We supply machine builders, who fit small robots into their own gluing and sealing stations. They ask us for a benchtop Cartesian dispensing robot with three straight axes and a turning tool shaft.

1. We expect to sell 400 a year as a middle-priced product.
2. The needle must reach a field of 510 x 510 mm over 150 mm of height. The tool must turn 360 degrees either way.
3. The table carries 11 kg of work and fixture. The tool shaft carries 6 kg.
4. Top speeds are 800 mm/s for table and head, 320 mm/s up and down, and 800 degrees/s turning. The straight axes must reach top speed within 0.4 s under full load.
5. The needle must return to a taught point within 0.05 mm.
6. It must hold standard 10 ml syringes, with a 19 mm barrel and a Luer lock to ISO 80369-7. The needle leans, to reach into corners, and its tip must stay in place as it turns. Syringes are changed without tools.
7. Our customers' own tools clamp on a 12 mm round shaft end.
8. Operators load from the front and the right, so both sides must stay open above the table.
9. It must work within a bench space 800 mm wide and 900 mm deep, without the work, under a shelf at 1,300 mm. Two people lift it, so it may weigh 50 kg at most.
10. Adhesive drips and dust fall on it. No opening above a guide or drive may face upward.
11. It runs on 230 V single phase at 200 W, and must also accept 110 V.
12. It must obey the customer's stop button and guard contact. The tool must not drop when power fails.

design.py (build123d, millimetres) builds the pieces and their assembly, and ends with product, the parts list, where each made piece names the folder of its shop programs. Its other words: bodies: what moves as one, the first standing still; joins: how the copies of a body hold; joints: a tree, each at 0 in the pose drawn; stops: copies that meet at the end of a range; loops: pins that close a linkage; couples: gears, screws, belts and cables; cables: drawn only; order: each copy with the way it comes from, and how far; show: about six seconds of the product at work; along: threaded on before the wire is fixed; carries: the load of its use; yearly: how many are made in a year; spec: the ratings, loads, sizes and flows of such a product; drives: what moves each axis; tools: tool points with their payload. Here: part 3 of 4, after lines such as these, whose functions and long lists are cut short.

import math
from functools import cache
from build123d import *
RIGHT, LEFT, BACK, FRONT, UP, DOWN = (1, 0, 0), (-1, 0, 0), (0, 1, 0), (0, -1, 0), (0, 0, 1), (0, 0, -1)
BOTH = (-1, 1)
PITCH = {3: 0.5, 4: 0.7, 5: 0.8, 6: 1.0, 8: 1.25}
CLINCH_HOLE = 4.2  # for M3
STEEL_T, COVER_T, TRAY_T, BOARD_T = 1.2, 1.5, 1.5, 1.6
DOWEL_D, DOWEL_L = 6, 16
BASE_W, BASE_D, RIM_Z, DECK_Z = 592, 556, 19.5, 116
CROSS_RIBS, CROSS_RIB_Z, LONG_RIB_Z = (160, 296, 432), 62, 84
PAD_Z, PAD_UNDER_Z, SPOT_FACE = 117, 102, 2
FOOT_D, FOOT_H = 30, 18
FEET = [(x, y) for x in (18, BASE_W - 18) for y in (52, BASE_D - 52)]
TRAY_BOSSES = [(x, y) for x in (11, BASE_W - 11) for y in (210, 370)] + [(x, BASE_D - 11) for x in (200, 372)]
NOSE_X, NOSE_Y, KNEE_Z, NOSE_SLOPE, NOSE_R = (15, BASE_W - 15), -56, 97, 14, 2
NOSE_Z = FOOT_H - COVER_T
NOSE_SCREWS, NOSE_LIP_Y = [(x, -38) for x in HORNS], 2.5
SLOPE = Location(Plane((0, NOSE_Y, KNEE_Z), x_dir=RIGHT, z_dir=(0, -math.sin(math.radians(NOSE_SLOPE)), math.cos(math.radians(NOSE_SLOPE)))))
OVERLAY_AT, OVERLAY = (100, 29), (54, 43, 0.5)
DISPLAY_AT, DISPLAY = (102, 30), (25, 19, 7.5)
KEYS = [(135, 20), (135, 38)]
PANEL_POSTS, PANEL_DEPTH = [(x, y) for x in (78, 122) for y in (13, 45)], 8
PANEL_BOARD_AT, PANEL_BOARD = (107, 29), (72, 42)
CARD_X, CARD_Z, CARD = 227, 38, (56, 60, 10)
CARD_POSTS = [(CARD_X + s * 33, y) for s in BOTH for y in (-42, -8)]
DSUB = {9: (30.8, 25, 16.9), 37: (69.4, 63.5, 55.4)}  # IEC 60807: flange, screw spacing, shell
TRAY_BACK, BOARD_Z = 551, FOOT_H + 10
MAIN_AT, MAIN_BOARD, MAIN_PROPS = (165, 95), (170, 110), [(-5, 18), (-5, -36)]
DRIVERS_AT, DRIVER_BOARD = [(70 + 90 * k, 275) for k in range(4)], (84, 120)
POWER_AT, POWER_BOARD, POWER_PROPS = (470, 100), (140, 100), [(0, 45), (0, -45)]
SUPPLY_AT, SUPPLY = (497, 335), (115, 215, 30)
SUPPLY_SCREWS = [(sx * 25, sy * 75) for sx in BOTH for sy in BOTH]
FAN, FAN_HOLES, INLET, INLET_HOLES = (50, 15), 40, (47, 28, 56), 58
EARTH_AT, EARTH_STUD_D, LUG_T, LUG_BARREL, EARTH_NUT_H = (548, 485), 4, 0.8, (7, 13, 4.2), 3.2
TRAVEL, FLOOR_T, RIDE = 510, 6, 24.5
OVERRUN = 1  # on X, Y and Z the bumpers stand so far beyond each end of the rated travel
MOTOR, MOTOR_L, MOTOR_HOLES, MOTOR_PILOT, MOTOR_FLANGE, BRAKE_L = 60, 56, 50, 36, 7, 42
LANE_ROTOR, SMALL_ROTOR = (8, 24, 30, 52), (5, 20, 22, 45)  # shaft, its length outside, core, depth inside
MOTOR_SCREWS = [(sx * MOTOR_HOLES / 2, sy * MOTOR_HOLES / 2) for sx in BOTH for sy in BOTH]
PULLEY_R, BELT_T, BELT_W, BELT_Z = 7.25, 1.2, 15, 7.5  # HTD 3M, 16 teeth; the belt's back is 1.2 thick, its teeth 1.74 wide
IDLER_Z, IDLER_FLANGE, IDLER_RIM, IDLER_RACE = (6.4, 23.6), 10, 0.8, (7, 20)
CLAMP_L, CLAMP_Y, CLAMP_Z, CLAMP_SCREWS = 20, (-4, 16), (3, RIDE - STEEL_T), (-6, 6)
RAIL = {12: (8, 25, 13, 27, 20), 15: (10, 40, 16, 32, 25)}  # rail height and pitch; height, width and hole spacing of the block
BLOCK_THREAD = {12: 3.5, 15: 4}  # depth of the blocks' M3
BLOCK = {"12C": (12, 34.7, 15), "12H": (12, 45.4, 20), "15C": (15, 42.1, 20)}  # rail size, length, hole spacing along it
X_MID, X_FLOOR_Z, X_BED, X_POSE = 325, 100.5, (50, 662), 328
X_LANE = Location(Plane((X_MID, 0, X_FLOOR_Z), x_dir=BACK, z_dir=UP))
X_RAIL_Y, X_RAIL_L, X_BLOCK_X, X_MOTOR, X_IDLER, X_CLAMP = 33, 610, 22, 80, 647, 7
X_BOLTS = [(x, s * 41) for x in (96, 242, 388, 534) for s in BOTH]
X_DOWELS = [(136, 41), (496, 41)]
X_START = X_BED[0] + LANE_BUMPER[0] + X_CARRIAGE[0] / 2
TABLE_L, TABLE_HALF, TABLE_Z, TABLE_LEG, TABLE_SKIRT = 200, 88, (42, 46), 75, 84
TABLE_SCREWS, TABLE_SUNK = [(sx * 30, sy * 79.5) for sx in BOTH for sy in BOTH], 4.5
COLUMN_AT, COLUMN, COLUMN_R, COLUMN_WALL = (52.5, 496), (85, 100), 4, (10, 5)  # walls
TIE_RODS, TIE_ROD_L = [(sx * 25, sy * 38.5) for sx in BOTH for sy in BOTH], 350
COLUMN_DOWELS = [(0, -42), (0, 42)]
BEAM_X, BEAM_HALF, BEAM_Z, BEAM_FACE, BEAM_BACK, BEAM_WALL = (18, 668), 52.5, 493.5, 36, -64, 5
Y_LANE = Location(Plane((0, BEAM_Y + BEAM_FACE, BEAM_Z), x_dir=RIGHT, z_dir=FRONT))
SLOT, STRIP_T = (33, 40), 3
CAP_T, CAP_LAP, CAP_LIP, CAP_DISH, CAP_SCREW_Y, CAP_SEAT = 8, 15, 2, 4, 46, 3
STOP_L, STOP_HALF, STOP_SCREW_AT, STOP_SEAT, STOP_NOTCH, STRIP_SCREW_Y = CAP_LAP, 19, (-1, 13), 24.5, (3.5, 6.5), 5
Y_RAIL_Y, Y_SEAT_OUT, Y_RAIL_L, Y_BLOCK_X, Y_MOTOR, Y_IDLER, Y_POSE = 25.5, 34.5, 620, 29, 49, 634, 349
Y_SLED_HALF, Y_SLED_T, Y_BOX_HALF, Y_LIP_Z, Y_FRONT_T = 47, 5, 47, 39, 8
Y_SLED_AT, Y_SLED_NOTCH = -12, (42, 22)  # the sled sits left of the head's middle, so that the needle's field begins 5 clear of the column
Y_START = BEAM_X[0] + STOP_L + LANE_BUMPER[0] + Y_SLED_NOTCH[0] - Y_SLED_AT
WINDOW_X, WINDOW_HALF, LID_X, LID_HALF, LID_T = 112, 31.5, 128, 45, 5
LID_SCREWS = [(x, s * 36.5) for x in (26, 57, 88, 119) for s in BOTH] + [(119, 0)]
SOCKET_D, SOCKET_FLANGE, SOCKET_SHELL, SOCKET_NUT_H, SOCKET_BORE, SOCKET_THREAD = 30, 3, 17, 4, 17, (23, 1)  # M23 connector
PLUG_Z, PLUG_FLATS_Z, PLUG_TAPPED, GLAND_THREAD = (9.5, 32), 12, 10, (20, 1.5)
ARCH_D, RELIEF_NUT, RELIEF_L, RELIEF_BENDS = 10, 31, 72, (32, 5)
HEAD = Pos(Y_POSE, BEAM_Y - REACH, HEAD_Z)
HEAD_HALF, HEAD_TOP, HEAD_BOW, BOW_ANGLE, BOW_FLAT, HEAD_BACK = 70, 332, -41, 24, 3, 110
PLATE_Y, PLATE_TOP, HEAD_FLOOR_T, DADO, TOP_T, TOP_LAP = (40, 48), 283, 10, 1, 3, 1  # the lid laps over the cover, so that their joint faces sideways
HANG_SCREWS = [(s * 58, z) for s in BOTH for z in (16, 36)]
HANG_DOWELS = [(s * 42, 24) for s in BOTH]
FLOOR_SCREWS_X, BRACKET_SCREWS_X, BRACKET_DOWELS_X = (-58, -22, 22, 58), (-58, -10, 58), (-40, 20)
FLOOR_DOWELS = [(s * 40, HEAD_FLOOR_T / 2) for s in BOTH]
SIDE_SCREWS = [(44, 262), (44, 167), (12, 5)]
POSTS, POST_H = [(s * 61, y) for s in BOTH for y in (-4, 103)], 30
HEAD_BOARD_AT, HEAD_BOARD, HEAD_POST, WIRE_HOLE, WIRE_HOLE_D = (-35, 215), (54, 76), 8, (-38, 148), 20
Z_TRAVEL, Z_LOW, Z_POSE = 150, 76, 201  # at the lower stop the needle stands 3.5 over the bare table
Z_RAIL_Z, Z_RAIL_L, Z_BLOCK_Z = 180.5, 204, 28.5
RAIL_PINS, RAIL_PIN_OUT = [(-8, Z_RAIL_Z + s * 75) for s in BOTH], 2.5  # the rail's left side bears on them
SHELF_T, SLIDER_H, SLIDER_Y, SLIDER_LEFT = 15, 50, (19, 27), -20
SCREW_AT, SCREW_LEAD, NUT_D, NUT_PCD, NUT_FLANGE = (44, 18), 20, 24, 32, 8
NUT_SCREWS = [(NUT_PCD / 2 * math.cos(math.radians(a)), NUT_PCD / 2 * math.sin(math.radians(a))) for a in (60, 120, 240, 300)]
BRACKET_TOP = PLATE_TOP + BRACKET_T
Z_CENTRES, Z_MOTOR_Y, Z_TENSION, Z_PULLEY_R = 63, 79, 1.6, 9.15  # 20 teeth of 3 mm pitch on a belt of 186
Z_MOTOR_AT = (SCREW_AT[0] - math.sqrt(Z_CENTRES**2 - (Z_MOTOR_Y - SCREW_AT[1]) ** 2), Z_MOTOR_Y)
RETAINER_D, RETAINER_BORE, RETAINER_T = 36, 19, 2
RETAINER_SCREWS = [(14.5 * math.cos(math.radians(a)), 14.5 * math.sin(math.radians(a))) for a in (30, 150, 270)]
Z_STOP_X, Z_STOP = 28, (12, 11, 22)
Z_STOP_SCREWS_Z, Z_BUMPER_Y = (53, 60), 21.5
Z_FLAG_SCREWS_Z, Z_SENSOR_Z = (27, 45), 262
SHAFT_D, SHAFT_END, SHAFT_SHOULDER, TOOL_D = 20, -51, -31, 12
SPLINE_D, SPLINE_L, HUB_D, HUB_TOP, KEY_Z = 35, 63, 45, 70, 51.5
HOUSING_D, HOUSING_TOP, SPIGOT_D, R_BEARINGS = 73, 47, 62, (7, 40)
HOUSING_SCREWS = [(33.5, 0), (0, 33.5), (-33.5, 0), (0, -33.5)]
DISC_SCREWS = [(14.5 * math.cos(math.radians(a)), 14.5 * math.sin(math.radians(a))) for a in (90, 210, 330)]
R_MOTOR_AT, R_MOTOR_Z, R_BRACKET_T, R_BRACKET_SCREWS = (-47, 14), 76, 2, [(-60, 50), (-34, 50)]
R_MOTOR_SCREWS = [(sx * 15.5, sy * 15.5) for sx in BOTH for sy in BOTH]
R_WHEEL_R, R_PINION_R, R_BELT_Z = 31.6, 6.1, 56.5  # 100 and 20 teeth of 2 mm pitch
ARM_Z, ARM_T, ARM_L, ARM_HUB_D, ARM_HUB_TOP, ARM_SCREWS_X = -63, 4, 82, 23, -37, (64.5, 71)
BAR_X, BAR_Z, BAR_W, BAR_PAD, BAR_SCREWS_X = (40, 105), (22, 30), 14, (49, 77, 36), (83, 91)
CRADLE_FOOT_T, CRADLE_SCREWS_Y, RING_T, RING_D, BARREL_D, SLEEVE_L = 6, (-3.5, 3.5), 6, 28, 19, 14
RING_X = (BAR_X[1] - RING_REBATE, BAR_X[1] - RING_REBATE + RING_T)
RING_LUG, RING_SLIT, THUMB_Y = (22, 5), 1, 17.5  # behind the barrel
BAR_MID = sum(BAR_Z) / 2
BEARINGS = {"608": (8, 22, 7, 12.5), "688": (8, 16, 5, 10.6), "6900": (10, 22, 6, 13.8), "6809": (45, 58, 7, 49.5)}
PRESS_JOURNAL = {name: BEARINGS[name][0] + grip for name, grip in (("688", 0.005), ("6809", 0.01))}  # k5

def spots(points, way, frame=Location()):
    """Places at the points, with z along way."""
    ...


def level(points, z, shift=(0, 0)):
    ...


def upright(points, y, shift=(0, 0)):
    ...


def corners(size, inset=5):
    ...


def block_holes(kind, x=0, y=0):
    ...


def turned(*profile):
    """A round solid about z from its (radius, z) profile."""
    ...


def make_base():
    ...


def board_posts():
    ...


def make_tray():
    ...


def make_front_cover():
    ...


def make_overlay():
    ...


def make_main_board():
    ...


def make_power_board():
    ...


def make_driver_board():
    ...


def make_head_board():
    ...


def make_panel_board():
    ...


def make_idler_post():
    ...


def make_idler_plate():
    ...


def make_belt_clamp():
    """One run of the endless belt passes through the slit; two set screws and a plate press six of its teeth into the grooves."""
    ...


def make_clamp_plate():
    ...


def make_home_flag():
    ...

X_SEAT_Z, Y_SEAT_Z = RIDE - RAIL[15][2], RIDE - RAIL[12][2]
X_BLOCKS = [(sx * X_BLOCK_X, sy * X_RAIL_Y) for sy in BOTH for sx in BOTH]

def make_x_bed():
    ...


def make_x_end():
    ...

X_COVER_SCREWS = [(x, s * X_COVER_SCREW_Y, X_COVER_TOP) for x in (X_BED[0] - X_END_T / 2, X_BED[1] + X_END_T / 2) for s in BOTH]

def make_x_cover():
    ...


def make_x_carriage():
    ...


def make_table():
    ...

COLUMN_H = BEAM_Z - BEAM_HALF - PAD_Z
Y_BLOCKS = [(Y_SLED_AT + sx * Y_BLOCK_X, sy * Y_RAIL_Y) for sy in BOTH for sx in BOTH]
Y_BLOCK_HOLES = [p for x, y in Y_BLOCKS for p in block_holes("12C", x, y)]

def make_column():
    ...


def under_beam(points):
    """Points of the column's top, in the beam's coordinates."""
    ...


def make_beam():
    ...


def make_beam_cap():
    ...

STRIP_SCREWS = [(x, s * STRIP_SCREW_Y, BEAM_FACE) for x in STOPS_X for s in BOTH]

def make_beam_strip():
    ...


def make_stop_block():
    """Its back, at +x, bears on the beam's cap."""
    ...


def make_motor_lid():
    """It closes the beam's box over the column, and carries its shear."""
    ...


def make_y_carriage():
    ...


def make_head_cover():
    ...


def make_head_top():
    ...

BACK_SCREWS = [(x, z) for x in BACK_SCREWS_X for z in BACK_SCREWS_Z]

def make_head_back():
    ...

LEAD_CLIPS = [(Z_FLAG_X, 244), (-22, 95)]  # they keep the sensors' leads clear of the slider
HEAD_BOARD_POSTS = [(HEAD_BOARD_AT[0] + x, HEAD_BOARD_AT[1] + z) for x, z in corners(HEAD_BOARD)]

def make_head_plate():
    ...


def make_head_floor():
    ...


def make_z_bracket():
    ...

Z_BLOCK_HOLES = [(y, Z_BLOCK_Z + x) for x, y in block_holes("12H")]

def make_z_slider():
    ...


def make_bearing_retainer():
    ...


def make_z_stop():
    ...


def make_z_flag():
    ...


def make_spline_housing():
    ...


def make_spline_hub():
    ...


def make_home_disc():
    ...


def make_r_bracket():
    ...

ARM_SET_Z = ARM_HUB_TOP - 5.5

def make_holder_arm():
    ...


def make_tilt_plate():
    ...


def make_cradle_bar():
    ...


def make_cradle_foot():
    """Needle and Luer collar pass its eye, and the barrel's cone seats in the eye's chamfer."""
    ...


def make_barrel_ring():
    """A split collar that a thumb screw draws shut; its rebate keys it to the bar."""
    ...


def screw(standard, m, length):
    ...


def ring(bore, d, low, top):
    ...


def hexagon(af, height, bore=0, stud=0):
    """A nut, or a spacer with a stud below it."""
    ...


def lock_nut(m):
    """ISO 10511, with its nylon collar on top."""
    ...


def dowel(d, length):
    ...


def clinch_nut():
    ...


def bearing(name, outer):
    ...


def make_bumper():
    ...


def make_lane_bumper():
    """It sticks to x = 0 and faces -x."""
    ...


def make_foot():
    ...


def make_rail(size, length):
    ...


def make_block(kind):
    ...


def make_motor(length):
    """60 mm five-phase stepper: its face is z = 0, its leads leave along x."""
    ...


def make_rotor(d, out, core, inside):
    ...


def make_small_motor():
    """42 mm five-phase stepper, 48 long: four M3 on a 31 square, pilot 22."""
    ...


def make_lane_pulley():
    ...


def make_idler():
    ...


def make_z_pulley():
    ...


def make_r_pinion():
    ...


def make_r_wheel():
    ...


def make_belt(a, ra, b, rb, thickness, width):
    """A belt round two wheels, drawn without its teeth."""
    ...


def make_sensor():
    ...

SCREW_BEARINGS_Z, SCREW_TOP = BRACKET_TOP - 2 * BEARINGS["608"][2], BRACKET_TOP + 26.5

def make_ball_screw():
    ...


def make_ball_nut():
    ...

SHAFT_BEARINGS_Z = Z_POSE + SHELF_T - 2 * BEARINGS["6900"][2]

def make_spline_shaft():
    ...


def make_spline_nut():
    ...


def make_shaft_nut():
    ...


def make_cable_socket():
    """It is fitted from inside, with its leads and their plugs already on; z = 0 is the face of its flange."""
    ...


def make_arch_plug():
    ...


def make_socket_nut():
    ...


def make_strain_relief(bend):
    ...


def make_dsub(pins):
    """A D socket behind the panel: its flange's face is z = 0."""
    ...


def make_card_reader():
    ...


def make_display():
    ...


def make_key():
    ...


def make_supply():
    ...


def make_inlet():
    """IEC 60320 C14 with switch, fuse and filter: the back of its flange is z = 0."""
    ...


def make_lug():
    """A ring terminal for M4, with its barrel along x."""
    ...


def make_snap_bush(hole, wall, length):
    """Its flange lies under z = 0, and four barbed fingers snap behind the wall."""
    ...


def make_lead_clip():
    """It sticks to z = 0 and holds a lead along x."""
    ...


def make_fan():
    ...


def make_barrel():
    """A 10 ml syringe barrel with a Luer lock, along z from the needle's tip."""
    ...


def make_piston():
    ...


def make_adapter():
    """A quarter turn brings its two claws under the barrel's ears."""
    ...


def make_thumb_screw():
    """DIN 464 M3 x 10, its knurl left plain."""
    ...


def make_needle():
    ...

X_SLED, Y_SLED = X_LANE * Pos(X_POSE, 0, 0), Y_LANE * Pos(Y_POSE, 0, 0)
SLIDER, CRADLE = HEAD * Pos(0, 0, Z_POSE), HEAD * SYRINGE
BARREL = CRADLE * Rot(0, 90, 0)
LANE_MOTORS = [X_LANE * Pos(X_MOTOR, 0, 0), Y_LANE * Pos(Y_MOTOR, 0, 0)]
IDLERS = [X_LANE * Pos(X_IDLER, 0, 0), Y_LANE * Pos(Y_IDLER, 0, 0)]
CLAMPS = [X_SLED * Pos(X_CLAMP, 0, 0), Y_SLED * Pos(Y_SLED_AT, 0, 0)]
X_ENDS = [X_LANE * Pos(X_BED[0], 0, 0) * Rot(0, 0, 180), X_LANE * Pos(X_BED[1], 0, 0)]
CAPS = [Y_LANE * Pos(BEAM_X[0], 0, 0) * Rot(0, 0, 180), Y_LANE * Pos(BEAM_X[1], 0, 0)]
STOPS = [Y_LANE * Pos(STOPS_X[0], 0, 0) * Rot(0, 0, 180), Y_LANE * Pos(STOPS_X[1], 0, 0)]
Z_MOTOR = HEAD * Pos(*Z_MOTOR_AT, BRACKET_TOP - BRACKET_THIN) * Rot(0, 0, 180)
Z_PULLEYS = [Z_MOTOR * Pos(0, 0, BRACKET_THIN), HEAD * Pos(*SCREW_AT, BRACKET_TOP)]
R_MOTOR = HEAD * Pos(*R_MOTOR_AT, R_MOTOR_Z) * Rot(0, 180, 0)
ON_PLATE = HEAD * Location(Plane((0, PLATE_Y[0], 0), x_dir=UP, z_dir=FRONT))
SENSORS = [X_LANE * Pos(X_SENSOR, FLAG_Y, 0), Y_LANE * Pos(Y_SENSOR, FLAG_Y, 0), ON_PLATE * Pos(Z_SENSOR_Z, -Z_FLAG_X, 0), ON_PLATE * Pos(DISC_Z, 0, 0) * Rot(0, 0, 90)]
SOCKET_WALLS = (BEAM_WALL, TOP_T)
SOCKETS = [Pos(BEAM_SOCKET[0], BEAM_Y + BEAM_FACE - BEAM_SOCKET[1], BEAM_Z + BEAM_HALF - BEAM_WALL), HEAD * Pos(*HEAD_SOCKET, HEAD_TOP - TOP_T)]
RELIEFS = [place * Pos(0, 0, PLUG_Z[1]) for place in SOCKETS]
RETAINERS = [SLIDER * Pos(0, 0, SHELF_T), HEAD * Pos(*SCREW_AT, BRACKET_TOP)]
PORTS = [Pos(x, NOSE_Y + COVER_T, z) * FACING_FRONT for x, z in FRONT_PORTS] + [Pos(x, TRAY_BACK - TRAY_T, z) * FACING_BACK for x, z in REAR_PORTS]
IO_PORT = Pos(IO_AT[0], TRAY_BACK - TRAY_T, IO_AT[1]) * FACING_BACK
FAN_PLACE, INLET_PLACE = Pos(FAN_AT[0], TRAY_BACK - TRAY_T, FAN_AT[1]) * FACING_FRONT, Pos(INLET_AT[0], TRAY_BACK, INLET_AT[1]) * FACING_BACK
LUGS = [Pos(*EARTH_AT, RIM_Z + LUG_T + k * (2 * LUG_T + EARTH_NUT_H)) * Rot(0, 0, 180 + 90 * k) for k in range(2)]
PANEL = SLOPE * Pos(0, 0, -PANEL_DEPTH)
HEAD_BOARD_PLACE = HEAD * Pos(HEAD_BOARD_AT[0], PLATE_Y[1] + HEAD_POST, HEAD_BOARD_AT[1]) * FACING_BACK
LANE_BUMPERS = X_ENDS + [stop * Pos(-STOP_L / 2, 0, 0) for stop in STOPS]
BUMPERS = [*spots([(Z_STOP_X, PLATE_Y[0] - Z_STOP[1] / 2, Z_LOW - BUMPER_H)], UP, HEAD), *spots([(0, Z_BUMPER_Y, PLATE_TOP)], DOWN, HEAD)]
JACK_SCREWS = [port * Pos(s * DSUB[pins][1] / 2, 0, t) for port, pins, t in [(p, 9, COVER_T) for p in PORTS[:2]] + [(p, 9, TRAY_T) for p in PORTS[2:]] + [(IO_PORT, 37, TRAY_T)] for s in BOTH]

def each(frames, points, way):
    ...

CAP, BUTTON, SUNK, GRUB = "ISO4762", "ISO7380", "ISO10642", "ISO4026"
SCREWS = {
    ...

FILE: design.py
    "X cover screw": (BUTTON, 3, 12, spots(X_COVER_SCREWS, UP, X_LANE)),
    "X bed screw": (CAP, 5, 16, spots(level(X_BOLTS, LONG_RIB_Z + SPOT_FACE - X_FLOOR_Z), DOWN, X_LANE)),
    "Table screw": (CAP, 4, 16, spots(level(TABLE_SCREWS, TABLE_Z[1] - TABLE_SUNK), UP, X_SLED)),
    "Y block screw": (BUTTON, 3, 8, spots(level(Y_BLOCK_HOLES, RIDE + Y_SLED_T), UP, Y_SLED)),
    "Y clamp screw": (BUTTON, 3, 12, spots([(x, 0, RIDE + Y_SLED_T) for x in CLAMP_SCREWS], UP, CLAMPS[1])),
    "Tie rod": (CAP, 8, TIE_ROD_L, spots(level(TIE_RODS, PAD_UNDER_Z + SPOT_FACE - 1.6, COLUMN_AT), DOWN)),
    "Stop block screw": (CAP, 5, 30, each(STOPS, [(STOP_SCREW_AT[0], s * STOP_SCREW_AT[1], STOP_SEAT) for s in BOTH], UP)),
    "Strip screw": (SUNK, 3, 10, spots(STRIP_SCREWS, UP, Y_LANE)),
    "Cap screw": (BUTTON, 4, 10, each(CAPS, [(CAP_SEAT, s * CAP_SCREW_Y, 0) for s in BOTH], RIGHT)),
    "Lid screw": (BUTTON, 4, 10, spots(level(LID_SCREWS, BEAM_BACK - LID_T), DOWN, Y_LANE)),
    "Head screw": (CAP, 5, 16, spots(upright(HANG_SCREWS, PLATE_Y[0]), FRONT, HEAD)),
    "Floor screw": (CAP, 4, 12, spots([(x, PLATE_Y[1] - 4.2, HEAD_FLOOR_T / 2) for x in FLOOR_SCREWS_X], BACK, HEAD)),
    "Housing screw": (CAP, 3, 12, spots(level(HOUSING_SCREWS, 3.2), DOWN, HEAD)),
    "Bracket screw": (CAP, 4, 20, spots([(x, sum(PLATE_Y) / 2, BRACKET_TOP - 5) for x in BRACKET_SCREWS_X], UP, HEAD)),
    "Retainer screw": (BUTTON, 3, 8, each(RETAINERS, level(RETAINER_SCREWS, RETAINER_T), UP)),
    "Z block screw": (CAP, 3, 8, spots(upright(Z_BLOCK_HOLES, SLIDER_Y[0] + 3), FRONT, SLIDER)),
    "Ball nut screw": (CAP, 4, 16, spots(level(NUT_SCREWS, SHELF_T + NUT_FLANGE, SCREW_AT), UP, SLIDER)),
    "Z flag screw": (BUTTON, 3, 6, spots([(SLIDER_LEFT - STEEL_T, sum(SLIDER_Y) / 2, z) for z in Z_FLAG_SCREWS_Z], LEFT, SLIDER)),
    "Z stop screw": (CAP, 3, 14, spots([(Z_STOP_X, PLATE_Y[0] - Z_STOP[1] + 4, z) for z in Z_STOP_SCREWS_Z], FRONT, HEAD)),
    "R bracket screw": (BUTTON, 4, 8, spots(upright(R_BRACKET_SCREWS, PLATE_Y[0] - R_BRACKET_T), FRONT, HEAD)),
    "Disc screw": (BUTTON, 3, 6, spots(level(DISC_SCREWS, HUB_TOP + STEEL_T), UP, HEAD)),
    "Spline key screw": (GRUB, 4, 10, spots([(0, 1.5 - SPLINE_D / 2 - 10, KEY_Z)], FRONT, HEAD)),
    "Wheel set screw": (GRUB, 4, 4, spots([(PRESS_JOURNAL["6809"] / 2 + 4, 0, KEY_Z)], RIGHT, HEAD)),
    "Head board screw": (BUTTON, 3, 6, spots(level(corners(HEAD_BOARD), BOARD_T), UP, HEAD_BOARD_PLACE)),
    "Top screw": (SUNK, 3, 8, spots(level(POSTS, HEAD_TOP), UP, HEAD)),
    "Back screw": (BUTTON, 3, 6, spots(upright(BACK_SCREWS, HEAD_BACK + COVER_T), BACK, HEAD)),
    "Side screw": (BUTTON, 3, 8, [p for s in BOTH for p in spots([(s * HEAD_HALF, y, z) for y, z in SIDE_SCREWS], (s, 0, 0), HEAD)]),
    "Arm set screw": (GRUB, 4, 6, spots([(0, TOOL_D / 2 + 5.5, ARM_SET_Z)], BACK, HEAD)),
    "Arm screw": (BUTTON, 3, 10, spots([(x, 0, ARM_Z + ARM_T) for x in ARM_SCREWS_X], UP, HEAD)),
    "Bar screw": (CAP, 3, 10, spots([(x, 0, BAR_Z[0] + 3.2) for x in BAR_SCREWS_X], DOWN, CRADLE)),
    "Cradle screw": (CAP, 3, 12, spots([(BAR_X[0] - CRADLE_FOOT_T, y, BAR_MID) for y in CRADLE_SCREWS_Y], LEFT, CRADLE)),
    "Ring screw": (CAP, 3, 25, spots([(RING_X[1] + SLEEVE_L, 0, BAR_MID)], RIGHT, CRADLE)),
    "Foot screw": (CAP, 6, 20, spots(level(FEET, 9), DOWN)),
    "Tray screw": (BUTTON, 4, 10, spots(level(TRAY_BOSSES, FOOT_H), DOWN)),
    "Front cover screw": (BUTTON, 4, 12, spots(level(NOSE_SCREWS, NOSE_Z), DOWN)),
    "Supply screw": (BUTTON, 4, 6, spots(level(SUPPLY_SCREWS, FOOT_H, SUPPLY_AT), DOWN)),
    "Board screw": (BUTTON, 3, 6, spots(level(board_posts(), BOARD_Z + BOARD_T) + level(CARD_POSTS, CARD_Z + 1.6), UP)),
    "Panel screw": (BUTTON, 3, 6, spots(level(PANEL_POSTS, -BOARD_T), DOWN, PANEL)),
    "Inlet screw": (BUTTON, 3, 8, spots([(s * INLET_HOLES / 2, 0, 3) for s in BOTH], UP, INLET_PLACE)),
    "Fan screw": (BUTTON, 3, 22, spots(level(corners((FAN_HOLES, FAN_HOLES), 0), -TRAY_T), DOWN, FAN_PLACE)),
}


def screws(name):
    standard, m, length, places = SCREWS[name]
    return [place * screw(standard, m, length) for place in places]

def placed(piece, places):
    return [place * piece for place in places]


if __name__ == "__main__":
    lane_shaft, bumper, socket_9 = make_rotor(*LANE_ROTOR), make_bumper(), make_dsub(9)
    screw_bearings = [HEAD * Pos(*SCREW_AT, SCREW_BEARINGS_Z + k * BEARINGS["608"][2]) for k in range(2)]
    shaft_bearings = [HEAD * Pos(0, 0, SHAFT_BEARINGS_Z + k * BEARINGS["6900"][2]) for k in range(2)]
    hub_bearings = [HEAD * Pos(0, 0, z) for z in R_BEARINGS]
    foot_bearing = HEAD * Pos(*SCREW_AT, HEAD_FLOOR_T - BEARINGS["688"][2])
    assembly = Compound(children=[
        make_base(),  # Base-1
        make_tray(),  # Tray-1
        make_front_cover(),  # Front cover-1
        SLOPE * Pos(*OVERLAY_AT) * make_overlay(),  # Overlay-1
        *placed(make_foot(), [Pos(*p) for p in FEET]),  # Foot
        PANEL * Pos(*PANEL_BOARD_AT, -BOARD_T) * make_panel_board(),  # Panel board-1
        PANEL * Pos(*DISPLAY_AT) * make_display(),  # Display-1
        *placed(make_key(), [PANEL * Pos(*p) for p in KEYS]),  # Key
        *placed(ring(3, CLINCH_HOLE, 0, PANEL_DEPTH), spots(level(PANEL_POSTS, 0), DOWN, SLOPE)),  # Panel standoff
        *placed(socket_9, PORTS),  # Port
        IO_PORT * make_dsub(37),  # IO port-1
        *placed(hexagon(4.8, 5, 3, 5), JACK_SCREWS),  # Jack screw
        Pos(CARD_X, NOSE_Y - 0.5, CARD_Z) * make_card_reader(),  # Card reader-1
        *placed(ring(3, CLINCH_HOLE, 0, CARD_Z - FOOT_H), spots(level(CARD_POSTS, FOOT_H), UP)),  # Card standoff
        *placed(ring(3, CLINCH_HOLE, 0, BOARD_Z - FOOT_H), spots(level(board_posts(), FOOT_H), UP)),  # Board standoff
        *placed(clinch_nut(), spots([(s * INLET_HOLES / 2, 0, -TRAY_T) for s in BOTH], DOWN, INLET_PLACE)),  # Inlet nut
        Pos(*EARTH_AT, FOOT_H) * turned((0, 0), (EARTH_STUD_D / 2, 0), (EARTH_STUD_D / 2, 14.5), (1.55, 15), (0, 15)),  # Earth stud-1
        *placed(ring(4.3, 8, 0, LUG_T), [lug * Pos(0, 0, -LUG_T) for lug in LUGS]),  # Earth lock washer
        *placed(make_lug(), LUGS),  # Earth lug
        *placed(hexagon(7, EARTH_NUT_H, 4), [lug * Pos(0, 0, LUG_T) for lug in LUGS]),  # Earth nut
        Pos(*MAIN_AT, BOARD_Z) * make_main_board(),  # Main board-1
        Pos(*POWER_AT, BOARD_Z) * make_power_board(),  # Power board-1
        *placed(make_driver_board(), [Pos(*p, BOARD_Z) for p in DRIVERS_AT]),  # Driver board
        Pos(*SUPPLY_AT, RIM_Z) * make_supply(),  # Power supply-1
        INLET_PLACE * make_inlet(),  # Mains inlet-1
        FAN_PLACE * make_fan(),  # Fan-1
        *placed(lock_nut(3), spots(level(corners((FAN_HOLES, FAN_HOLES), 0), FAN[1]), UP, FAN_PLACE)),  # Fan nut
        X_LANE * make_x_bed(),  # X bed-1
        *placed(dowel(DOWEL_D, DOWEL_L), spots(level(X_DOWELS, -FLOOR_T - DOWEL_L / 2), UP, X_LANE)),  # Bed dowel
        *placed(make_x_end(), X_ENDS),  # X end
        X_LANE * make_x_cover(),  # X cover-1
        *placed(make_rail(15, X_RAIL_L), [X_LANE * Pos(sum(X_BED) / 2, s * X_RAIL_Y, X_SEAT_Z) for s in BOTH]),  # X rail
        *placed(make_block("15C"), [X_SLED * Pos(*p, X_SEAT_Z) for p in X_BLOCKS]),  # X block
        X_SLED * make_x_carriage(),  # X carriage-1
        X_SLED * make_table(),  # Table-1
        *placed(make_motor(MOTOR_L), [m * Pos(0, 0, -FLOOR_T) for m in LANE_MOTORS]),  # Lane motor
        *placed(lane_shaft, [m * Pos(0, 0, -FLOOR_T) for m in LANE_MOTORS]),  # Lane rotor
        *placed(make_lane_pulley(), LANE_MOTORS),  # Lane pulley
        *placed(make_idler_plate(), IDLERS),  # Idler plate
        *placed(make_idler_post(), IDLERS),  # Idler post
        *placed(make_idler(), IDLERS),  # Idler
        *placed(ring(5, 6.9, *IDLER_RACE), IDLERS),  # Idler sleeve
        *placed(ring(3.2, 7, 0, 0.5), [idler * Pos(0, 0, IDLER_RACE[1]) for idler in IDLERS]),  # Idler washer
        X_LANE * Pos(0, 0, BELT_Z) * make_belt((X_MOTOR, 0), PULLEY_R, (X_IDLER, 0), PULLEY_R, BELT_T, BELT_W),  # X belt-1
        Y_LANE * Pos(0, 0, BELT_Z) * make_belt((Y_MOTOR, 0), PULLEY_R, (Y_IDLER, 0), PULLEY_R, BELT_T, BELT_W),  # Y belt-1
        *placed(make_belt_clamp(), CLAMPS),  # Belt clamp
        *placed(make_clamp_plate(), CLAMPS),  # Clamp plate
        *placed(make_home_flag(), CLAMPS),  # Home flag
        *placed(make_sensor(), SENSORS),  # Home sensor
        *placed(make_lane_bumper(), LANE_BUMPERS),  # Lane bumper
        *placed(bumper, BUMPERS),  # Bumper
        Pos(*COLUMN_AT, PAD_Z) * make_column(),  # Column-1
        *placed(dowel(DOWEL_D, DOWEL_L), [Pos(*p) for z in (PAD_Z, PAD_Z + COLUMN_H) for p in level(COLUMN_DOWELS, z - DOWEL_L / 2, COLUMN_AT)]),  # Column dowel
        *placed(ring(8.4, 16, 0, 1.6), spots(level(TIE_RODS, PAD_UNDER_Z + SPOT_FACE, COLUMN_AT), DOWN)),  # Tie washer
        Y_LANE * make_beam(),  # Beam-1
        *placed(make_beam_cap(), CAPS),  # Beam cap
        Y_LANE * make_beam_strip(),  # Beam strip-1
        *placed(make_stop_block(), STOPS),  # Stop block
        Y_LANE * make_motor_lid(),  # Motor lid-1
        *placed(make_rail(12, Y_RAIL_L), [Y_LANE * Pos(sum(BEAM_X) / 2, s * Y_RAIL_Y, Y_SEAT_Z) for s in BOTH]),  # Y rail
        *placed(make_block("12C"), [Y_SLED * Pos(*p, Y_SEAT_Z) for p in Y_BLOCKS]),  # Y block
        Y_SLED * make_y_carriage(),  # Y carriage-1
        *placed(make_cable_socket(), SOCKETS),  # Cable socket
        *placed(make_socket_nut(), [place * Pos(0, 0, t) for place, t in zip(SOCKETS, SOCKET_WALLS)]),  # Socket nut
        *placed(make_arch_plug(), SOCKETS),  # Arch plug
        *placed(make_snap_bush(WIRE_HOLE_D, PLATE_Y[1] - PLATE_Y[0], 10.5), spots(upright([WIRE_HOLE], PLATE_Y[1]), FRONT, HEAD)),  # Wire bush
        *placed(make_lead_clip(), [ON_PLATE * Pos(z, -x, 0) for x, z in LEAD_CLIPS]),  # Lead clip
        RELIEFS[0] * make_strain_relief(RELIEF_BENDS[0]),  # Beam strain relief-1
        RELIEFS[1] * make_strain_relief(RELIEF_BENDS[1]),  # Head strain relief-1
        HEAD * make_head_plate(),  # Head plate-1
        *placed(dowel(DOWEL_D, DOWEL_L), spots(upright(HANG_DOWELS, PLATE_Y[0]), BACK, HEAD)),  # Head dowel
        HEAD * make_head_floor(),  # Head floor-1
        *placed(dowel(4, 12), spots(upright(FLOOR_DOWELS, PLATE_Y[0] + DADO - 6), BACK, HEAD)),  # Floor dowel
        HEAD * make_z_bracket(),  # Z bracket-1
        *placed(dowel(4, 12), spots([(x, sum(PLATE_Y) / 2, PLATE_TOP - 6) for x in BRACKET_DOWELS_X], UP, HEAD)),  # Bracket dowel
        *placed(hexagon(5.5, POST_H, 3, 6), spots(level(POSTS, BRACKET_TOP), UP, HEAD)),  # Top post
        HEAD * make_head_top(),  # Head top-1
        HEAD * make_head_cover(),  # Head cover-1
        HEAD * make_head_back(),  # Head back-1
        *placed(hexagon(5.5, HEAD_POST, 3, 6), spots(upright(HEAD_BOARD_POSTS, PLATE_Y[1]), BACK, HEAD)),  # Head board post
        HEAD_BOARD_PLACE * make_head_board(),  # Head board-1
        ON_PLATE * Pos(Z_RAIL_Z, 0, 0) * make_rail(12, Z_RAIL_L),  # Z rail-1
        *placed(dowel(4, 10), spots(upright(RAIL_PINS, PLATE_Y[0] - RAIL_PIN_OUT), BACK, HEAD)),  # Rail pin
        ON_PLATE * Pos(Z_POSE + Z_BLOCK_Z, 0, 0) * make_block("12H"),  # Z block-1
        SLIDER * make_z_slider(),  # Z slider-1
        SLIDER * make_z_flag(),  # Z flag-1
        HEAD * Pos(Z_STOP_X, 0, 0) * make_z_stop(),  # Z stop-1
        *placed(make_bearing_retainer(), RETAINERS),  # Bearing retainer
        HEAD * Pos(*SCREW_AT) * make_ball_screw(),  # Ball screw-1
        SLIDER * Pos(*SCREW_AT, SHELF_T) * make_ball_nut(),  # Ball nut-1
        *placed(bearing("608", False), screw_bearings),  # Screw bearing inner
        *placed(bearing("608", True), screw_bearings),  # Screw bearing outer
        foot_bearing * bearing("688", False),  # Foot bearing inner-1
        foot_bearing * bearing("688", True),  # Foot bearing outer-1
        Z_PULLEYS[1] * Pos(0, 0, 21) * hexagon(13, 4, 8),  # Screw nut-1
        Z_MOTOR * make_motor(MOTOR_L + BRAKE_L),  # Z motor-1
        *placed(lock_nut(4), spots(level(MOTOR_SCREWS, -MOTOR_FLANGE), DOWN, Z_MOTOR)),  # Z motor nut
        Z_MOTOR * lane_shaft,  # Z rotor-1
        *placed(make_z_pulley(), Z_PULLEYS),  # Z pulley
        HEAD * Pos(0, 0, BRACKET_TOP + 10.5) * make_belt(Z_MOTOR_AT, Z_PULLEY_R, SCREW_AT, Z_PULLEY_R, BELT_T, 9),  # Z belt-1
        HEAD * make_spline_housing(),  # Spline housing-1
        HEAD * make_spline_hub(),  # Spline hub-1
        *placed(bearing("6809", False), hub_bearings),  # Hub bearing inner
        *placed(bearing("6809", True), hub_bearings),  # Hub bearing outer
        HEAD * make_spline_nut(),  # Spline nut-1
        HEAD * make_spline_shaft(),  # Spline shaft-1
        *placed(bearing("6900", False), shaft_bearings),  # Shaft bearing inner
        *placed(bearing("6900", True), shaft_bearings),  # Shaft bearing outer
        SLIDER * Pos(0, 0, SHELF_T) * make_shaft_nut(),  # Shaft nut-1
        HEAD * make_r_wheel(),  # R wheel-1
        HEAD * Pos(0, 0, HUB_TOP) * make_home_disc(),  # Home disc-1
        HEAD * make_r_bracket(),  # R bracket-1
        R_MOTOR * make_small_motor(),  # R motor-1
        R_MOTOR * make_rotor(*SMALL_ROTOR),  # R rotor-1
        R_MOTOR * make_r_pinion(),  # R pinion-1
        HEAD * Pos(0, 0, R_BELT_Z) * make_belt((0, 0), R_WHEEL_R, R_MOTOR_AT, R_PINION_R, 0.9, 6),  # R belt-1
        HEAD * make_holder_arm(),  # Holder arm-1
        HEAD * make_tilt_plate(),  # Tilt plate-1
        CRADLE * make_cradle_bar(),  # Cradle bar-1
        CRADLE * make_cradle_foot(),  # Cradle foot-1
        CRADLE * make_barrel_ring(),  # Barrel ring-1
        CRADLE * Pos(sum(RING_X) / 2, THUMB_Y, RING_LUG[1]) * make_thumb_screw(),  # Thumb screw-1
        CRADLE * Pos(RING_X[1], 0, BAR_MID) * Rot(0, 90, 0) * ring(3.2, 7, 0, SLEEVE_L),  # Ring sleeve-1
        BARREL * make_barrel(),  # Syringe barrel-1
        BARREL * make_piston(),  # Syringe piston-1
        BARREL * make_adapter(),  # Air adapter-1
        BARREL * make_needle(),  # Needle-1
        *screws("X rail screw"),  # X rail screw
        *screws("Y rail screw"),  # Y rail screw
        *screws("Z rail screw"),  # Z rail screw
        *screws("Lane motor screw"),  # Lane motor screw
        *screws("Z motor screw"),  # Z motor screw
        *screws("R motor screw"),  # R motor screw
        *screws("Pulley set screw"),  # Pulley set screw
        *screws("Second set screw"),  # Second set screw
        *screws("Idler screw"),  # Idler screw
        *screws("Idler plate screw"),  # Idler plate screw
        *screws("X tension screw"),  # X tension screw
        *screws("Y tension screw"),  # Y tension screw
        *screws("Sensor screw"),  # Sensor screw
        *screws("X block screw"),  # X block screw
        *screws("X clamp screw"),  # X clamp screw
        *screws("Clamp set screw"),  # Clamp set screw
        *screws("X end screw"),  # X end screw
        *screws("X cover screw"),  # X cover screw
        *screws("X bed screw"),  # X bed screw
        *screws("Table screw"),  # Table screw
        *screws("Y block screw"),  # Y block screw
        *screws("Y clamp screw"),  # Y clamp screw
        *screws("Tie rod"),  # Tie rod
        *screws("Stop block screw"),  # Stop block screw
        *screws("Strip screw"),  # Strip screw
        *screws("Cap screw"),  # Cap screw
        *screws("Lid screw"),  # Lid screw
        *screws("Head screw"),  # Head screw
        *screws("Floor screw"),  # Floor screw
        *screws("Housing screw"),  # Housing screw
        *screws("Bracket screw"),  # Bracket screw
        *screws("Retainer screw"),  # Retainer screw
        *screws("Z block screw"),  # Z block screw
        *screws("Ball nut screw"),  # Ball nut screw
        *screws("Z flag screw"),  # Z flag screw
        *screws("Z stop screw"),  # Z stop screw
        *screws("R bracket screw"),  # R bracket screw
        *screws("Disc screw"),  # Disc screw
        *screws("Spline key screw"),  # Spline key screw
        *screws("Wheel set screw"),  # Wheel set screw
        *screws("Head board screw"),  # Head board screw
        *screws("Top screw"),  # Top screw
        *screws("Back screw"),  # Back screw
        *screws("Side screw"),  # Side screw
        *screws("Arm set screw"),  # Arm set screw
        *screws("Arm screw"),  # Arm screw
        *screws("Bar screw"),  # Bar screw
        *screws("Cradle screw"),  # Cradle screw
        *screws("Ring screw"),  # Ring screw
        *screws("Foot screw"),  # Foot screw
        *screws("Tray screw"),  # Tray screw
        *screws("Front cover screw"),  # Front cover screw
        *screws("Supply screw"),  # Supply screw
        *screws("Board screw"),  # Board screw
        *screws("Panel screw"),  # Panel screw
        *screws("Inlet screw"),  # Inlet screw
        *screws("Fan screw"),  # Fan screw
    ])


# ---------------------------------------------------------------- product

def copies(name, *numbers):
    return [f"{name}-{k}" for k in numbers or range(1, len(SCREWS[name][3]) + 1)]


def upto(name, count):
    return copies(name, *range(1, count + 1))


def one(*names):
    return [f"{name}-1" for name in names]


def spot(frame, *point):
    return [round(v, 3) for v in (frame * Pos(*point)).position]


def toward(frame, way):
    return [round(a - b, 4) for a, b in zip((frame * Pos(*way)).position, frame.position)]


def put(names, way=UP, travel=60):
    return {"put": [names] if isinstance(names, str) else names, "from": list(way), "travel": travel}


def drive_in(name, *numbers, travel=40):
    """Steps for screws, one for each way that they come from."""
    ways = {}
    for k in numbers or range(1, len(SCREWS[name][3]) + 1):
        ways.setdefault(tuple(v + 0.0 for v in toward(SCREWS[name][3][k - 1], UP)), []).append(f"{name}-{k}")
    return [put(names, way, travel) for way, names in ways.items()]


def fix_rails(name, blocks, frame, length, along, travel=40):
    """Rail screws: first those that lie free, then the others, with the blocks run aside."""
    middle = (frame * Pos(0, 0, 0)).position.dot(Vector(along))
    under = [k + 1 for k, place in enumerate(SCREWS[name][3]) if abs(place.position.dot(Vector(along)) - middle) < length / 2 + 4]
    free = [k + 1 for k in range(len(SCREWS[name][3])) if k + 1 not in under]
    return [*drive_in(name, *free, travel=travel), {**drive_in(name, *under, travel=travel)[0], "aside": {block: [-(length + 12) * v for v in along] for block in blocks}}]


def group(name, way, travel, *steps):
    return [{"group": name, "steps": list(steps)}, put("@" + name, way, travel)]


def rings(name, k):
    return [f"{name} inner-{k}", f"{name} outer-{k}"]


def thread(d, start, end, male=False, pitch=None):
    return {"male": male, "d": d, "pitch": pitch or PITCH[d], "from": list(start), "to": list(end)}


def made(material, finish, **more):
    return {"material": material, "finish": finish, **more}


def unit(name, finish, material, grams, threads=None):
    return {"bought": name, "finish": finish, "material": material, "grams": grams, **({"threads": threads} if threads else {})}


WHITE, ANODISED, GREEN, TABLE_GREY = "#e6e6e2 paint", "#a39e9a anodised", "#0b6b45 anodised", "#85878d anodised"
PLATE, PROFILE, SHEET, STEEL = "aluminium 6061-T6", "aluminium 6063-T6", "aluminium 5052-H32", "steel DC01"
MADE = {
    "Base": made("aluminium A356", WHITE), "Tray": made("galvanised steel DX51D", "zinc steel"), "Front cover": made(STEEL, WHITE), "Overlay": made("PET", "#56657a plastic"),
    "Main board": made("FR4", "green plastic"), "Driver board": made("FR4", "green plastic"), "Panel board": made("FR4", "green plastic"), "Head board": made("FR4", "green plastic"),
    "X bed": made(PROFILE, "#3a3a3c anodised"), "X end": made(PLATE, WHITE), "X cover": made(PROFILE, WHITE), "X carriage": made(PLATE, "#3a3a3c anodised"), "Table": made(PROFILE, TABLE_GREY),
    "Idler post": made("alloy steel 42CrMo4", "blackened steel"), "Idler plate": made("stainless steel 303", "stainless steel"),
    "Belt clamp": made(PLATE, "aluminium"), "Home flag": made(STEEL, "zinc steel"),
    "Column": made(PROFILE, ANODISED), "Beam": made(PROFILE, ANODISED, threads=[thread(8, p, (p[0], -SLOT[1], p[2])) for p in under_beam(TIE_RODS)]), "Beam cap": made(PROFILE, "#8f8d8e anodised"), "Beam strip": made(PROFILE, ANODISED),
    "Stop block": made(PLATE, "aluminium"), "Motor lid": made(SHEET, ANODISED), "Y carriage": made(PROFILE, "aluminium"),
    "Head plate": made(PLATE, WHITE), "Head floor": made(PLATE, "aluminium"), "Z bracket": made(PLATE, "aluminium"), "Head top": made(SHEET, WHITE),
    "Head cover": made(SHEET, WHITE), "Head back": made(SHEET, WHITE), "Z slider": made(PLATE, "aluminium"), "Z flag": made(STEEL, "zinc steel"), "Z stop": made(PLATE, "aluminium"),
    "Bearing retainer": made(STEEL, "zinc steel"), "Spline housing": made(PLATE, "aluminium"), "Spline hub": made("aluminium 7075-T6", "aluminium"),
    "Home disc": made(STEEL, "zinc steel"), "R bracket": made(STEEL, "zinc steel"),
    "Holder arm": made("aluminium 7075-T6", GREEN), "Tilt plate": made(PLATE, GREEN), "Cradle bar": made(PLATE, GREEN), "Cradle foot": made(PLATE, GREEN), "Barrel ring": made("aluminium 7075-T6", GREEN),
    "Clamp plate": made(STEEL, "zinc steel"), "Power board": made("FR4", "green plastic"),
}

STEPPER = "five-phase stepper motor 60 mm, 0.72 deg, 1.1 N m, 24 V 2.4 A, 0.5 ohm a winding"
BRAKED = "five-phase stepper motor 60 mm, 0.72 deg, 1.1 N m, 24 V 2.4 A, 0.5 ohm a winding, with power-off brake 0.8 N m, 24 V 6 W"
SMALL = "five-phase stepper motor 42 mm, 0.72 deg, 0.255 N m, 24 V 0.75 A"
GUIDES = {"X": "linear ball guide size 15, rail 610, two short blocks", "Y": "linear ball guide size 12, rail 620, two short blocks", "Z": "linear ball guide size 12, rail 204, one long block"}
BALL_SCREW, SPLINE, THIN_BEARING = "ball screw 12 x 20 with machined ends", "ball spline 20, hollow, with machined ends", "sealed ball bearing 6809, 45 x 58 x 7"
IDLER = "toothed idler 3 mm pitch, 16 teeth, 15 wide, with two ball bearings, bore 5"
block_threads = lambda kind: [thread(3, (*p, RAIL[BLOCK[kind][0]][2]), (*p, RAIL[BLOCK[kind][0]][2] - BLOCK_THREAD[BLOCK[kind][0]])) for p in block_holes(kind)]
port_threads = lambda pins: [thread(3, (s * DSUB[pins][1] / 2, 0, 0), (s * DSUB[pins][1] / 2, 0, -4)) for s in BOTH]
spacer_threads = lambda height, stud: [thread(3, (0, 0, 0), (0, 0, -stud), True), thread(3, (0, 0, height), (0, 0, height - min(8, height - 1)))]
relief_thread = [thread(GLAND_THREAD[0], (0, 0, 0), (0, 0, -9), True, GLAND_THREAD[1])]
BOUGHT = {
    "Foot": unit("rubber machine foot 30 x 18 with steel washer", "black rubber", "rubber", 16),
    "Display": unit("two-digit LED display 0.56 inch, 5 V", "#1d2a36 plastic", "PC", 4),
    "Key": unit("tactile switch 12 x 12 with round cap, 12 V 50 mA", "black plastic", "PA6", 2),
    "Panel standoff": {"bought": f"STANDOFF M3x{PANEL_DEPTH}"}, "Card standoff": {"bought": f"STANDOFF M3x{CARD_Z - FOOT_H}"}, "Board standoff": {"bought": f"STANDOFF M3x{BOARD_Z - FOOT_H}"},
    "Inlet nut": {"bought": "CLINCH M3"}, "Fan nut": {"bought": "ISO10511 M3"}, "Z motor nut": {"bought": "ISO10511 M4"},
    "Earth stud": {"bought": "STUD M4x15"}, "Earth nut": {"bought": "ISO4032 M4"}, "Earth lock washer": unit("serrated lock washer DIN 6798 A 4.3", "zinc steel", "spring steel", 0.2),
    "Earth lug": unit("ring terminal M4 for 1.5 mm2, tinned", "nickel", "copper", 0.6), "Lead clip": unit("self-adhesive cable clip for 2.5 mm", "white plastic", "PA6", 0.2),
    "Wire bush": unit(f"snap-in cable bush for a {WIRE_HOLE_D} mm hole", "black plastic", "PA6", 1),
    "Port": unit("D-sub panel socket, 9 pins", "#26262a plastic", "PBT-GF30", 8, port_threads(9)),
    "IO port": unit("D-sub panel socket, 37 pins", "#26262a plastic", "PBT-GF30", 20, port_threads(37)),
    "Jack screw": unit("D-sub jack screw M3", "nickel", "brass C360", 1, spacer_threads(5, 5)),
    "Card reader": unit("CompactFlash socket module with ejector and a 20-pin header, wired for 8-bit True IDE, 3.3 V", "#202022 plastic", "PBT-GF30", 35),
    "Power supply": unit("enclosed power supply 110/230 V to 24 V 200 W, with terminal cover", "aluminium", SHEET, 660, [thread(4, (*p, 0), (*p, 6)) for p in SUPPLY_SCREWS]),
    "Mains inlet": unit("mains inlet IEC C14 250 V 4 A with two-pole switch, fuse T 4 A and filter", "black plastic", "PA6-GF30 V0", 110),
    "Fan": unit("fan 50 x 50 x 15, 24 V 1.5 W", "black plastic", "PBT-GF30", 26),
    "Bed dowel": {"bought": "ISO2338 6x16"}, "Column dowel": {"bought": "ISO2338 6x16"}, "Head dowel": {"bought": "ISO2338 6x16"}, "Bracket dowel": {"bought": "ISO2338 4x12"},
    "Floor dowel": {"bought": "ISO2338 4x12"}, "Rail pin": {"bought": "ISO2338 4x10"},
    "X rail": unit(GUIDES["X"], "steel", "bearing steel 100Cr6", 645), "X block": unit(GUIDES["X"], "steel", "bearing steel 100Cr6", 59, block_threads("15C")),
    "Y rail": unit(GUIDES["Y"], "steel", "bearing steel 100Cr6", 403), "Y block": unit(GUIDES["Y"], "steel", "bearing steel 100Cr6", 34, block_threads("12C")),
    "Z rail": unit(GUIDES["Z"], "steel", "bearing steel 100Cr6", 133), "Z block": unit(GUIDES["Z"], "steel", "bearing steel 100Cr6", 54, block_threads("12H")),
    "Lane motor": unit(STEPPER, "black paint", "steel DC01", 620), "Lane rotor": unit(STEPPER, "steel", "steel C45", 170),
    "Z motor": unit(BRAKED, "black paint", "steel DC01", 950), "Z rotor": unit(BRAKED, "steel", "steel C45", 170),
    "R motor": unit(SMALL, "black paint", "steel DC01", 300, [thread(3, (*p, 0), (*p, -5)) for p in R_MOTOR_SCREWS]), "R rotor": unit(SMALL, "steel", "steel C45", 70),
    "Lane pulley": unit("timing pulley 3 mm pitch, 16 teeth, 15 wide, bore 8", "aluminium", PLATE, 10, [thread(3, (0, -10, 3), (0, -4, 3)), thread(3, (10, 0, 3), (4, 0, 3))]),
    "Z pulley": unit("timing pulley 3 mm pitch, 20 teeth, 9 wide, bore 8", "aluminium", PLATE, 12, [thread(3, (0, -10, 6), (0, -4, 6)), thread(3, (10, 0, 6), (4, 0, 6))]),
    "R pinion": unit("timing pulley 2 mm pitch, 20 teeth, 6 wide, bore 5", "aluminium", PLATE, 6, [thread(3, (0, -8, 8.5), (0, -2.5, 8.5))]),
    "R wheel": unit("timing pulley 2 mm pitch, 100 teeth, 6 wide, bore 45", "aluminium", PLATE, 57, [thread(4, (27, 0, KEY_Z), (HUB_D / 2, 0, KEY_Z))]),
    "X belt": unit("endless timing belt 3 mm pitch, 15 wide, 1182 long, glass cord", "black rubber", "rubber CR", 45),
    "Y belt": unit("endless timing belt 3 mm pitch, 15 wide, 1218 long, glass cord", "black rubber", "rubber CR", 47),
    "Z belt": unit("endless timing belt 3 mm pitch, 9 wide, 186 long, glass cord", "black rubber", "rubber CR", 4),
    "R belt": unit("endless timing belt 2 mm pitch, 6 wide, 232 long, glass cord", "black rubber", "rubber CR", 2),
    **{f"{name} {side}": {"bought": f"BEARING {size}"} for name, size in (("Screw bearing", 608), ("Foot bearing", 688), ("Shaft bearing", 6900)) for side in ("inner", "outer")},
    "Hub bearing inner": unit(THIN_BEARING, "steel", "bearing steel 100Cr6", 16), "Hub bearing outer": unit(THIN_BEARING, "steel", "bearing steel 100Cr6", 24),
    "Idler": unit(IDLER, "aluminium", PLATE, 7), "Idler sleeve": unit(IDLER, "steel", "bearing steel 100Cr6", 2), "Idler washer": {"bought": "ISO7089 M3"},
    "Home sensor": unit("slotted photo sensor 24 V 15 mA, NPN, with lead", "black plastic", "PBT-GF30", 3),
    "Bumper": unit("urethane bumper 10 x 5 on a steel M3 stud", "black rubber", "TPU", 1, [thread(3, (0, 0, 0), (0, 0, -4.5), True)]),
    "Lane bumper": unit("self-adhesive urethane pad 36 x 8, 12 thick, 90 Shore A", "black rubber", "TPU", 4), "Tie washer": {"bought": "ISO7089 M8"},
    "Cable socket": unit("circular panel socket M23, 17 pins, 8 A, keyed, rear mounting", "nickel", "brass C360", 40, [thread(SOCKET_THREAD[0], (0, 0, SOCKET_SHELL), (0, 0, 0), True, SOCKET_THREAD[1])]),
    "Arch plug": unit("circular cable plug M23, 17 pins, 8 A, keyed, with M20x1.5 for a gland", "nickel", "brass C360", 60,
                      [thread(SOCKET_THREAD[0], (0, 0, PLUG_Z[0]), (0, 0, SOCKET_SHELL), pitch=SOCKET_THREAD[1]), thread(GLAND_THREAD[0], (0, 0, PLUG_Z[1]), (0, 0, PLUG_Z[1] - PLUG_TAPPED), pitch=GLAND_THREAD[1])]),
    "Socket nut": unit("round lock nut M23x1 with two flats", "nickel", "brass C360", 9, [thread(SOCKET_THREAD[0], (0, 0, 0), (0, 0, SOCKET_NUT_H), pitch=SOCKET_THREAD[1])]),
    "Beam strain relief": unit("cable gland M20x1.5 with spiral bend protection, for 10 mm cable", "black plastic", "PA6", 24, relief_thread),
    "Head strain relief": unit("spiral cable gland M20x1.5 for 10 mm cable", "black plastic", "PA6", 24, relief_thread),
    "Top post": unit(f"hexagon spacer M3 x {POST_H}, male and female", "nickel", "brass C360", 6, spacer_threads(POST_H, 6)),
    "Head board post": unit(f"hexagon spacer M3 x {HEAD_POST}, male and female", "nickel", "brass C360", 2, spacer_threads(HEAD_POST, 6)),
    "Ball screw": unit(BALL_SCREW, "steel", "bearing steel 100Cr6", 240, [thread(8, (0, 0, SCREW_TOP), (0, 0, BRACKET_TOP + 19), True, 1)]),
    "Ball nut": unit(BALL_SCREW, "steel", "bearing steel 100Cr6", 125), "Screw nut": unit("self-locking bearing nut M8x1", "steel", "steel C45", 3, [thread(8, (0, 0, 0), (0, 0, 4), pitch=1)]),
    "Spline shaft": unit(SPLINE, "steel", "bearing steel 100Cr6", 535, [thread(10, (0, 0, Z_POSE + SHELF_T + 9), (0, 0, Z_POSE + SHELF_T - 1.5), True, 0.75)]),
    "Spline nut": unit(SPLINE, "steel", "bearing steel 100Cr6", 225),
    "Shaft nut": unit("self-locking bearing nut M10x0.75", "steel", "steel C45", 5, [thread(10, (0, 0, 0), (0, 0, 7), pitch=0.75)]),
    "Ring sleeve": unit(f"round spacer 3.2 x 7 x {SLEEVE_L}", GREEN, PLATE, 1),
    "Thumb screw": unit("knurled thumb screw DIN 464 M3x10", "stainless steel", "stainless steel 303", 4, [thread(3, (0, 0, 0), (0, 0, -10), True)]),
    "Syringe barrel": unit("syringe barrel 10 ml with Luer lock", "#c9cccb plastic", "PP", 7), "Syringe piston": unit("wiper piston for a 10 ml barrel", "white plastic", "HDPE", 1),
    "Air adapter": unit("twist-on air adapter for a 10 ml barrel, 7 bar", "#2c2a2b plastic", "acetal (POM)", 8), "Needle": unit("dispensing needle 19 gauge, half inch, with Luer hub", "#33424a plastic", "PP", 1),
    **{name: {"bought": f"{standard} M{m}x{length}"} for name, (standard, m, length, _) in SCREWS.items()},

    "Tie rod": unit(f"extra-long socket head tie bolt M8 x {TIE_ROD_L}, grade 10.9", "blackened steel", "alloy steel 42CrMo4", 144, [thread(8, (0, 0, 41 - TIE_ROD_L), (0, 0, -TIE_ROD_L), True)]),
}

BODIES = {
    "frame": one("Base"),
    "table": one("X carriage", "Table", "Belt clamp", "Clamp plate", "Home flag") + copies("Clamp set screw", 1, 2) + upto("X block", 4) + copies("X block screw") + copies("X clamp screw") + copies("Table screw"),
    "head": one("Y carriage", "Head plate", "Head floor", "Z bracket", "Head top", "Head cover", "Head back", "Head board", "Head strain relief", "Wire bush", "Z rail", "Z stop", "Z motor", "Z belt",
                "Foot bearing outer", "Spline housing", "R bracket", "R motor", "R belt")
    + [f"{name}-2" for name in ("Belt clamp", "Clamp plate", "Home flag", "Cable socket", "Socket nut", "Arch plug", "Bearing retainer")] + copies("Clamp set screw", 3, 4)
    + upto("Y block", 4) + upto("Head dowel", 2) + upto("Bracket dowel", 2) + upto("Floor dowel", 2) + upto("Rail pin", 2)
    + upto("Top post", 4) + upto("Z motor nut", 4) + upto("Lead clip", 2) + upto("Head board post", 4) + upto("Screw bearing outer", 2) + upto("Hub bearing outer", 2) + copies("Home sensor", 3, 4) + upto("Bumper", 2)
    + copies("Sensor screw", 5, 6, 7, 8) + copies("Retainer screw", 4, 5, 6)
    + [c for name in ("Y block screw", "Y clamp screw", "Z rail screw", "Z motor screw", "R motor screw", "Head screw", "Floor screw", "Housing screw", "Bracket screw", "Z stop screw",
                      "R bracket screw", "Head board screw", "Top screw", "Back screw", "Side screw") for c in copies(name)],
    "slider": one("Z block", "Z slider", "Z flag", "Ball nut", "Bearing retainer") + upto("Shaft bearing outer", 2) + upto("Retainer screw", 3)
    + copies("Z block screw") + copies("Ball nut screw") + copies("Z flag screw"),
    "shaft": one("Spline shaft", "Shaft nut", "Holder arm", "Tilt plate", "Cradle bar", "Cradle foot", "Barrel ring", "Ring sleeve", "Syringe barrel", "Syringe piston", "Air adapter", "Needle",
                 "Arm set screw", "Ring screw", "Thumb screw") + upto("Shaft bearing inner", 2) + copies("Arm screw") + copies("Bar screw") + copies("Cradle screw"),
    "hub": one("Spline hub", "Spline nut", "R wheel", "Home disc", "Spline key screw", "Wheel set screw") + upto("Hub bearing inner", 2) + copies("Disc screw"),
    "x rotor": one("Lane rotor", "Lane pulley", "Pulley set screw", "Second set screw"),
    "y rotor": ["Lane rotor-2", "Lane pulley-2", "Pulley set screw-2", "Second set screw-2"],
    "x idler": one("Idler"),
    "y idler": ["Idler-2"],
    "z rotor": one("Z rotor", "Z pulley") + ["Pulley set screw-3", "Second set screw-3"],
    "z screw": one("Ball screw", "Screw nut", "Foot bearing inner") + upto("Screw bearing inner", 2) + ["Z pulley-2", "Pulley set screw-4", "Second set screw-4"],
    "r rotor": one("R rotor", "R pinion") + ["Pulley set screw-5"],
}

# Set screws and the screws of pieces that travel or turn go in with medium thread-locker, which is no join here
JOINS = [
    ["Overlay-1", "Front cover-1", "glue"], *[[c, "Head plate-1", "glue"] for c in upto("Lead clip", 2)], *[[c, "Panel board-1", "solder"] for c in one("Display") + upto("Key", 2)],
    *[[f"Lane bumper-{k}", c, "glue"] for k, c in enumerate(upto("X end", 2) + upto("Stop block", 2), 1)], ["Wire bush-1", "Head plate-1", "snap"],
    *[[c, "Front cover-1", "press"] for c in upto("Panel standoff", 4)],
    *[[c, "Tray-1", "press"] for c in upto("Card standoff", 4) + upto("Board standoff", len(board_posts())) + upto("Inlet nut", 2) + one("Earth stud")],
    # Dowels are m6 in H7, driven in with retaining compound; both are drawn at the nominal size
    *[[c, "Base-1", "press"] for c in upto("Bed dowel", 2) + upto("Column dowel", 2)], *[[c, "Column-1", "press"] for c in copies("Column dowel", 3, 4)],
    *[[c, "Y carriage-1", "press"] for c in upto("Head dowel", 2)], *[[c, "Head plate-1", "press"] for c in upto("Bracket dowel", 2) + upto("Floor dowel", 2) + upto("Rail pin", 2)],
    *[[f"Idler post-{k}", f"Idler plate-{k}", "press"] for k in (1, 2)], ["Foot bearing inner-1", "Ball screw-1", "press"],
    *[[c, "Spline housing-1", "press"] for c in upto("Hub bearing outer", 2)], *[[c, "Spline hub-1", "press"] for c in upto("Hub bearing inner", 2)],
    ["Barrel ring-1", "Syringe barrel-1", "clamp"],
    ["Needle-1", "Syringe barrel-1", "press"],  # a Luer lock, drawn without its taper and thread
    ["Syringe piston-1", "Syringe barrel-1", "press"],  # its lip slides down the barrel, pushed by the air of a separate dispenser
    ["Air adapter-1", "Syringe barrel-1", "press"],
]


def hinge(name, on, frame, **more):
    return {"name": name, "type": "hinge", "on": on, "moves": name, "at": spot(frame, 0, 0, 0), "axis": toward(frame, UP), **more}


# From bumper to bumper; programs keep OVERRUN inside each end
X_RANGE, Y_RANGE, Z_RANGE = [[start - pose, start + travel + 2 * OVERRUN - pose] for start, travel, pose in ((X_START, TRAVEL, X_POSE), (Y_START, TRAVEL, Y_POSE), (Z_LOW, Z_TRAVEL, Z_POSE))]
JOINTS = [
    {"name": "X", "type": "slide", "on": "frame", "moves": "table", "at": spot(X_SLED, 0, 0, RIDE), "axis": BACK, "range": X_RANGE},
    {"name": "Y", "type": "slide", "on": "frame", "moves": "head", "at": spot(Y_SLED, Y_SLED_AT, 0, RIDE), "axis": RIGHT, "range": Y_RANGE},
    {"name": "Z", "type": "slide", "on": "head", "moves": "slider", "at": spot(SLIDER, 0, SLIDER_Y[1], Z_BLOCK_Z), "axis": UP, "range": Z_RANGE},
    {"name": "R", "type": "hinge", "on": "slider", "moves": "shaft", "at": spot(SLIDER, 0, 0, SHELF_T / 2), "axis": UP, "range": [-360, 360]},
    hinge("hub", "head", HEAD * Pos(0, 0, HOUSING_TOP / 2)), hinge("r rotor", "head", R_MOTOR * Rot(0, 180, 0)),
    hinge("x rotor", "frame", LANE_MOTORS[0]), hinge("x idler", "frame", IDLERS[0] * Pos(0, 0, RIDE / 2)),
    hinge("y rotor", "frame", LANE_MOTORS[1]), hinge("y idler", "frame", IDLERS[1] * Pos(0, 0, RIDE / 2)),
    hinge("z screw", "head", Z_PULLEYS[1]), hinge("z rotor", "head", Z_MOTOR),
]
COUPLES = [
    *[c for k, axis in ((1, "X"), (2, "Y")) for c in (
        {"follows": f"{axis.lower()} rotor", "drive": axis, "ratio": -360 / 48, "between": [f"Lane pulley-{k}", f"Belt clamp-{k}"], "belt": f"{axis} belt-1"},
        {"follows": f"{axis.lower()} idler", "drive": f"{axis.lower()} rotor", "between": [f"Idler-{k}", f"Lane pulley-{k}"], "belt": f"{axis} belt-1"})],
    {"follows": "z screw", "drive": "Z", "ratio": -360 / SCREW_LEAD, "between": ["Ball screw-1", "Ball nut-1"], "unit": True},
    {"follows": "z rotor", "drive": "z screw", "between": ["Z pulley-1", "Z pulley-2"], "belt": "Z belt-1"},
    {"follows": "r rotor", "drive": "hub", "ratio": 100 / 20, "between": ["R pinion-1", "R wheel-1"], "belt": "R belt-1"},
]


def lane_drive(k, up):
    """Motor, idler and home sensor of the X or the Y lane."""
    down, name = [-v for v in up], "XY"[k - 1]
    return [
        *group(f"{name} motor", down, 130, put([f"Lane motor-{k}", f"Lane rotor-{k}"], up), put(f"Lane pulley-{k}", up), *drive_in("Pulley set screw", k), *drive_in("Second set screw", k)),
        *drive_in("Lane motor screw", *range(4 * k - 3, 4 * k + 1), travel=90),
        *group(f"{name} idler", up, 60, put(f"Idler plate-{k}", up), put(f"Idler post-{k}", up), put([f"Idler-{k}", f"Idler sleeve-{k}"], up), put(f"Idler washer-{k}", up), *drive_in("Idler screw", k)),
        *drive_in("Idler plate screw", 2 * k - 1, 2 * k, travel=60), put(f"Home sensor-{k}", up), *drive_in("Sensor screw", 2 * k - 1, 2 * k, travel=60),
    ]


def lay_belt(name):
    return {"put": [name], "in_place": "wound"}
